We need a flanged vacuum bellows coupling for our customers' process machines. It joins a fixed chamber wall to a moving arm and keeps the vacuum while the arm travels. From rest the arm closes the gap by 20 mm and opens it by 2.5 mm, and we want 8,000 full strokes. At mid-stroke it may also tilt 4° about the coupling's middle or sit 0.6 mm off to one side, not both. Inside it's down to 1e-7 mbar with room air outside, helium leakage must stay below 1e-8 mbar l/s, and the machine gets baked at 130 °C. No grease and nothing rubbing on the vacuum side.

Both ends bolt to the same pattern: four tapped M5 holes on a 61 mm circle, for ISO 4762 cap screws put in from the bellows side. The machine has its own O-ring, which needs a smooth flat face from 46 to 54.5 mm diameter. There's 78 mm of room across, except that a block runs alongside 30 mm from the axis, midway between two screws. At rest we can give you up to 62 mm face to face. A rod runs through, so keep 28 mm clear all the way. The arm is light: 200 g at most for the whole thing, and no more than 180 N to hold either end against vacuum and spring together. The machine guides the arm and stops it at both ends.

We'd make 300 a year and I'd like them to cost us under 400 euros each. We're a small vacuum fabricator. One person does all our fine welding, and tooling for this job can't go over 12,000 euros.

## Design

**What the brief comes down to**

The hard part is 20 mm of closing stroke inside 62 mm of length, with 1 bar on a thin wall. I design for 22 mm closing and 3 mm opening, so the guide's stops need not be exact. The worst case for the wall is fully closed under vacuum. The worst case for the arm is fully open, when vacuum and spring pull the same way.

**1. Welded folds, not a formed tube**

A bellows formed from one tube gives roughly a quarter of its free length over a long life. Even if two 4 mm flanges were all the length lost, 54 mm would remain, good for about 13 mm of stroke. Thin ring diaphragms, welded in turn at bore and rim, fold much flatter. Nothing slides, so nothing needs grease.

**2. The screws and the rod set the fold's width**

- Outside: an 8.5 mm cap head on the 61 mm circle reaches in to 26.25 mm from the axis. A core 51 mm across passes it with 0.75 mm to spare.
- Inside: the rod needs 28 mm. A bore of 31.5 mm keeps that when the ends are out of line.

It is tempting to open the core to the flange's 45 mm bore. The mean diameter would then be 48 mm, and vacuum alone would pull 0.1013 × π/4 × 48² = 183 N, over the limit. With 31.5 mm inside, the mean is 41.25 mm and the pull is 135 N.

**3. Foil that springs back from the whole stroke**

Each diaphragm is 0.1 mm thick, with a nominal 8.75 mm between its edge lands. There are 17 folds, so 34 diaphragms share the stroke: 22/34 = 0.65 mm each. Two simple strip estimates give the scale of the stress:

- Stroke: 3Etδ/L² = 3 × 200,000 × 0.1 × 0.65 / 8.75² ≈ 510 MPa.
- Air pressure: pL²/2t² = 0.1 × 8.75² / (2 × 0.1²) ≈ 380 MPa.

Added together they make 890 MPa. My closer estimate is about 800 MPa, still to be tested. That calls for a hardening steel: AM350 bellows strip, formed soft and hardened after welding to a yield of about 1030 MPa. The program lists 17-4PH in its place, as the nearest stock grade. Annealed 316L yields somewhere above 200 MPa and would take a set. Thinner foil doesn't rescue it, because at 0.05 mm the pressure term alone goes to about 1,530 MPa.

**4. Seventeen folds**

With 12 folds, even the bare 20 mm stroke gives 0.83 mm a diaphragm, and the two terms add up to about 1,035 MPa, with nothing left below yield. More than 17 would ease the foil, but each fold adds two diaphragms and two seams for our one welder, so the cost aim stops it here. At a pitch of 2.4 mm the core is 40.8 mm long, closing to 18.8 mm.

**5. Ripples that nest**

Each diaphragm carries five ripples between its lands, crests and troughs counted together, each 0.25 mm high. They take up the radial strain as the ring flexes. They face the same way in both forms, so that neighbours nest instead of meeting crest to crest. The two forms differ in which way they slope from bore to rim. One size and one ripple throughout means only two forming tools, which suits the tooling limit.

**6. One flange, used twice**

Both ends bolt to the same pattern, so one 316L flange serves both and doubles the batch to 600 a year.

- The plate is 70 mm across and 4 mm thick. A 9 mm ISO 7092 washer on the 61 mm circle just reaches the rim. At 6 mm thick, the pair would gain about 60 g and break the mass limit.
- The bore is 45 mm. With its 0.3 mm chamfer the sealing face starts at 45.6 mm, and it runs out to 54.9 mm at the chamfers of the holes. That covers the O-ring's track.
- A flat 28 mm from the axis clears the neighbouring block.
- The holes are 5.5 mm, the medium clearance for M5 in ISO 273.

**7. Joining 0.1 mm foil to a solid flange**

Foil burns away before a thick edge melts. A hub 3.4 mm high therefore ends in a lip only 0.3 mm thick, three times the foil. Behind it a groove 1.5 mm wide and 0.8 mm deep keeps the heat in the lip. A separate thin ring would do the same job, but adds a piece and a seam at each end.

The lip's flat is 1 mm wide and backs the end diaphragm behind its seam. From there the hub's end falls 0.7 mm towards the bore, because outside air presses that diaphragm's ripples towards the hub as the folds close.

**Making**

- Flanges: sawn 316L hollow bar. Turn the sealing face, rim and bore; mill the flat and holes; turn hub and lip last in soft jaws, so that the lip is never clamped. The sealing face is finish-turned with concentric marks, since a radial scratch would leak.
- Diaphragms: 5,100 of each form a year, blanked from strip and pressed. The tool also pierces the bore and trims the rim. Edges must be free of burrs, so that the lands touch.
- Seams: 17 at the bores, 16 between rims and 2 at the lips, 35 in all. Every one is a laser edge weld without filler between split copper chill rings, so the welder has one technique to hold.

**Bought parts**

None stay in the product. Screws, washers and O-rings belong to the machine. The washers must be the small ISO 7092 kind; a 10 mm ISO 7089 washer would ride on the hub's root fillet.

**Assembly**

1. Degrease and dry everything.
2. Weld each male and female diaphragm together at the bore, and inspect.
3. Stack the 17 folds on an arbor and weld the rims.
4. Centre the rear flange by a collar in its bore and weld its lip to the core.
5. Centre the front flange likewise, line up the bolt holes with a pin, and weld.
6. Harden the whole weldment, held at free length.
7. Cycle it, check length and force, clean, bake, leak-test and bag.

**Check against the brief**

- Length at rest, 62 mm: met, 55.6 mm.
- Room across, 78 mm: met, 70 mm.
- Block at 30 mm: met. The flat is at 28 mm, and reaches about 29.5 mm with 4° of tilt about the core's middle.
- Clear passage, 28 mm: met. 31.5 mm in line, and about 29 mm around the fixed end's axis at 4°.
- Screw pattern and O-ring face: met.
- Mass, 200 g: met, 175 to 180 g (two flanges of about 72 g, 34 diaphragms of about 1 g).
- Holding force, 180 N: to be tested. 135 N of vacuum plus an estimated 7 N of spring at 3 mm open makes 142 N.
- Stroke, 20 and 2.5 mm: built for 22 and 3 mm; spring-back to be tested.
- Tilt and offset: to be tested. At 4° the rims move only 1.8 mm each way, against 12.5 mm of travel left at mid-stroke.
- 8,000 strokes: to be tested; the aim is 10,000.
- Vacuum and leakage: to be tested on every piece.
- 130 °C bake: met by an all-steel, welded build.
- No grease: met. No rubbing: to be tested with the folds closed under vacuum, where I estimate only 0.15 mm between ripples.
- 400 euros and 12,000 euros of tooling: not costed. Served by one flange for both ends, two diaphragm forms, one kind of seam and no more folds than needed.

**Trade-offs I accept, with one still open**

- It has no stop of its own; the machine's guide must end the stroke.
- It must not be twisted to line up the holes.
- Hardening changes the foil's size slightly against the soft lips, which could add some stress. This one I can't accept yet: the sums above leave it out, so the stress in the end diaphragms and lip seams must be worked out with it before release.
- Inside pressure much above 1 bar could make the core squirm.
- A dented or leaking core can't be repaired; the whole coupling is exchanged.

design.py (build123d, millimetres) builds the pieces and their assembly, and ends with product, the parts list, where each made piece names the folder of its shop programs. Its other words: bodies: what moves as one, the first standing still; joins: how the copies of a body hold; joints: a tree, each at 0 in the pose drawn; springs: their two ends; order: each copy with the way it comes from, and how far; show: about six seconds of the product at work; hosted: borne by the machine named in part_of; part_of: the larger machine; yearly: how many are made in a year; spec: the ratings, loads, sizes and flows of such a product.

FILE: design.py
"""Flanged vacuum bellows coupling: 17 edge-welded folds between two like flanges."""
from build123d import *


STEEL = "stainless steel 316L"  # of the flanges
FOIL_STEEL = "stainless steel 17-4PH"

# Flange, special to the host machine: its plain face seals on the host's O-ring
# The rear sealing face is like the front one
FLANGE_D = 70
FLANGE_T = 4
BORE_D = 45
FLAT = 28  # from the axis
EDGE = 0.3  # chamfer of rim, bore and holes
HOLES = 4
HOLE_D = 5.5  # ISO 273 medium clearance for M5; beside the hub there is room for ISO 4762 heads on ISO 7092 washers
HOLE_CIRCLE = 61
HOLE_START = 45  # the flat lies midway between two holes
HUB_H = 3.4
HUB_FILLET = 0.4
LIP_T = 0.3  # thin enough to melt together with the foil
LIP_W = 1  # flat that backs the end diaphragm behind its seam
RELIEF_W = 1.5  # groove that keeps the weld's heat in the lip
RELIEF_DEPTH = 0.8
DISH = 0.7  # the hub's end falls toward the bore, clear of the ripples

# Folds: each is a male and a female diaphragm, all of one foil and one nesting ripple
FOLDS = 17
FOLD_OD = 51
FOLD_ID = 31.5
PITCH = 2.4
FOIL = 0.1
LAND = 0.5  # flat weld land at a diaphragm's edge
RIPPLES = 5  # crests and troughs from the bore outward; a straight of the same width follows
RIPPLE_H = 0.25
BLEND = 0.5  # radius where lands, ripples and straight meet
MALE = (PITCH / 2 - FOIL, 0)  # heights of the inner and the outer land within a fold
FEMALE = (PITCH / 2, PITCH - FOIL)

# Travel from the free length, for 10,000 strokes: closed under vacuum, the foil bears 800 MPa
CLOSE = 22
OPEN = 3

FLANGE_H = FLANGE_T + HUB_H
LENGTH = FOLDS * PITCH + 2 * FLANGE_H


def hole_places():
    return PolarLocations(HOLE_CIRCLE / 2, HOLES, HOLE_START)


def make_flange():
    """Sealing face on z = 0, weld lip on top, flat toward -y."""
    with BuildPart() as flange:
        # Plate
        with BuildSketch():
            Circle(FLANGE_D / 2)
            split(bisect_by=Plane.XZ.offset(FLAT), keep=Keep.BOTTOM)
            with hole_places():
                Circle(HOLE_D / 2, mode=Mode.SUBTRACT)
        extrude(amount=FLANGE_T)
        chamfer(flange.edges().filter_by(Plane.XY), EDGE)

        # Hub
        with BuildSketch(Plane.XY.offset(FLANGE_T)):
            Circle(FOLD_OD / 2)
        extrude(amount=HUB_H)
        fillet(flange.edges(Select.LAST).sort_by(Axis.Z)[0], HUB_FILLET)

        # Bore with its chamfer and dish, and the groove behind the lip
        with BuildSketch(Plane.XZ):
            bore = BORE_D / 2
            Polygon((0, 0), (bore + EDGE, 0), (bore, EDGE), (bore, FLANGE_H - DISH),
                    (FOLD_OD / 2 - LIP_W, FLANGE_H), (0, FLANGE_H), align=None)
            with Locations((FOLD_OD / 2, FLANGE_H - LIP_T)):
                Rectangle(RELIEF_DEPTH, RELIEF_W, align=Align.MAX)
        revolve(axis=Axis.Z, mode=Mode.SUBTRACT)
    return flange.part


def diaphragm_section(z_bore, z_rim):
    """Ripples between two flat lands. They face the same way in both forms, so that they nest."""
    start, end = Vector(FOLD_ID / 2 + LAND, z_bore), Vector(FOLD_OD / 2 - LAND, z_rim)
    step = (end - start) / (RIPPLES + 1)
    with BuildSketch() as section:
        with BuildLine() as underside:
            Line((FOLD_ID / 2, z_bore), start)
            for i in range(RIPPLES):
                SagittaArc(start + step * i, start + step * (i + 1), RIPPLE_H * (-1) ** i)
            Polyline(end - step, end, (FOLD_OD / 2, z_rim))
            for corner in (start, end - step, end):
                fillet(underside.vertices().sort_by_distance(corner)[0], BLEND)
            offset(amount=FOIL, side=Side.LEFT)
        make_face()
    return section.sketch


def diaphragm(lands):
    with BuildPart() as ring:
        with BuildSketch(Plane.XZ):
            add(diaphragm_section(*lands))
        revolve(axis=Axis.Z)
    return ring.part


def make_male_diaphragm():
    return diaphragm(MALE)


def make_female_diaphragm():
    return diaphragm(FEMALE)


if __name__ == "__main__":
    flange, male, female = make_flange(), make_male_diaphragm(), make_female_diaphragm()
    folds = [Location((0, FLANGE_H + i * PITCH, FLAT), (-90, 0, 0)) for i in reversed(range(FOLDS))]
    assembly = Compound(children=[
        Location((0, LENGTH, FLAT), (90, 0, 0)) * flange,  # Flange-1
        Location((0, 0, FLAT), (-90, 0, 180)) * flange,  # Flange-2
        *[place * male for place in folds],  # Male diaphragm
        *[place * female for place in folds],  # Female diaphragm
    ])

PAIRS = {f"fold {n}": (f"Female diaphragm-{n}", f"Male diaphragm-{n}") for n in range(1, FOLDS + 1)}
CORE = [copy for pair in PAIRS.values() for copy in pair]
REAR, FRONT = ["Flange-1", *CORE], ["Flange-2"]


def stacked(first, *others):
    return [{"put": [first]}, *({"put": [item], "from": [0, -1, 0], "travel": 20} for item in others)]


product = {
    "name": "Flanged vacuum bellows coupling",
    "yearly": 300,
    "part_of": "vacuum process machine",
    "pieces": {
        "Flange": {"folder": "flange", "material": STEEL, "finish": "stainless steel"},
        "Male diaphragm": {"folder": "male_diaphragm", "material": FOIL_STEEL, "finish": "stainless steel"},
        "Female diaphragm": {"folder": "female_diaphragm", "material": FOIL_STEEL, "finish": "stainless steel"},
    },
    "bodies": {"rear": REAR, "front": FRONT},
    # Laser edge welds, all round, without filler, between split copper chill rings
    "joins": [[a, b, "weld"] for a, b in zip(REAR, REAR[1:])],
    # The diaphragms bend in series, as one spring from lip to lip: free as drawn, 2.2 N/mm over the stroke
    "springs": [{"copy": copy, "from": ["front", [0, FLANGE_H, FLAT]], "to": ["rear", [0, LENGTH - FLANGE_H, FLAT]]}
                for copy in CORE],
    # The host machine guides the front flange, drives it both ways, holds the vacuum's 135 N and ends the stroke
    # In mid-stroke the folds also tilt 5 degrees any way, or shift 0.8 sideways; only the stroke is a joint
    "joints": [{"name": "stroke", "type": "slide", "on": "rear", "moves": "front", "at": [0, LENGTH / 2, FLAT],
                "axis": [0, 1, 0], "range": [-OPEN, CLOSE], "hosted": True}],
    "order": [
        # Pairs are welded at the bore, then stacked on an arbor and welded at the rims
        *({"group": fold, "steps": stacked(*pair)} for fold, pair in PAIRS.items()),
        {"group": "core", "steps": stacked(*(f"@{fold}" for fold in PAIRS))},
        # The arbor takes a collar in each flange's bore, which centres lip on rim; a pin lines up the bolt holes
        *stacked("Flange-1", "@core", "Flange-2"),
    ],
    "show": [{"move": {"stroke": CLOSE}, "seconds": 2.5},
             {"move": {"stroke": -OPEN}, "seconds": 2.5},
             {"move": {"stroke": 0}, "seconds": 1}],
    "spec": {
        "size": [FLANGE_D, LENGTH, FLANGE_D / 2 + FLAT], "grams": 175,
        "mates": [["Flange-1", f"PCD {HOLE_CIRCLE}", [0, LENGTH, FLAT], [0, 1, 0]],
                  ["Flange-2", f"PCD {HOLE_CIRCLE}", [0, 0, FLAT], [0, -1, 0]]],
        "vacuum": REAR + FRONT, "mbar": 1e-8, "bar": 1, "bake_c": 150, "range_c": [20, 150],
        "flows": [{"of": "vacuum", "bar": 1, "in": [0, FLANGE_T, FLAT], "out": [0, LENGTH - FLANGE_T, FLAT], "bore": 31}],
        # The 1 bar acts on every fold alike, from outside, with vacuum within
        "loads": [{"in": copy, "bar": 1} for copy in PAIRS["fold 1"]],
    },
}
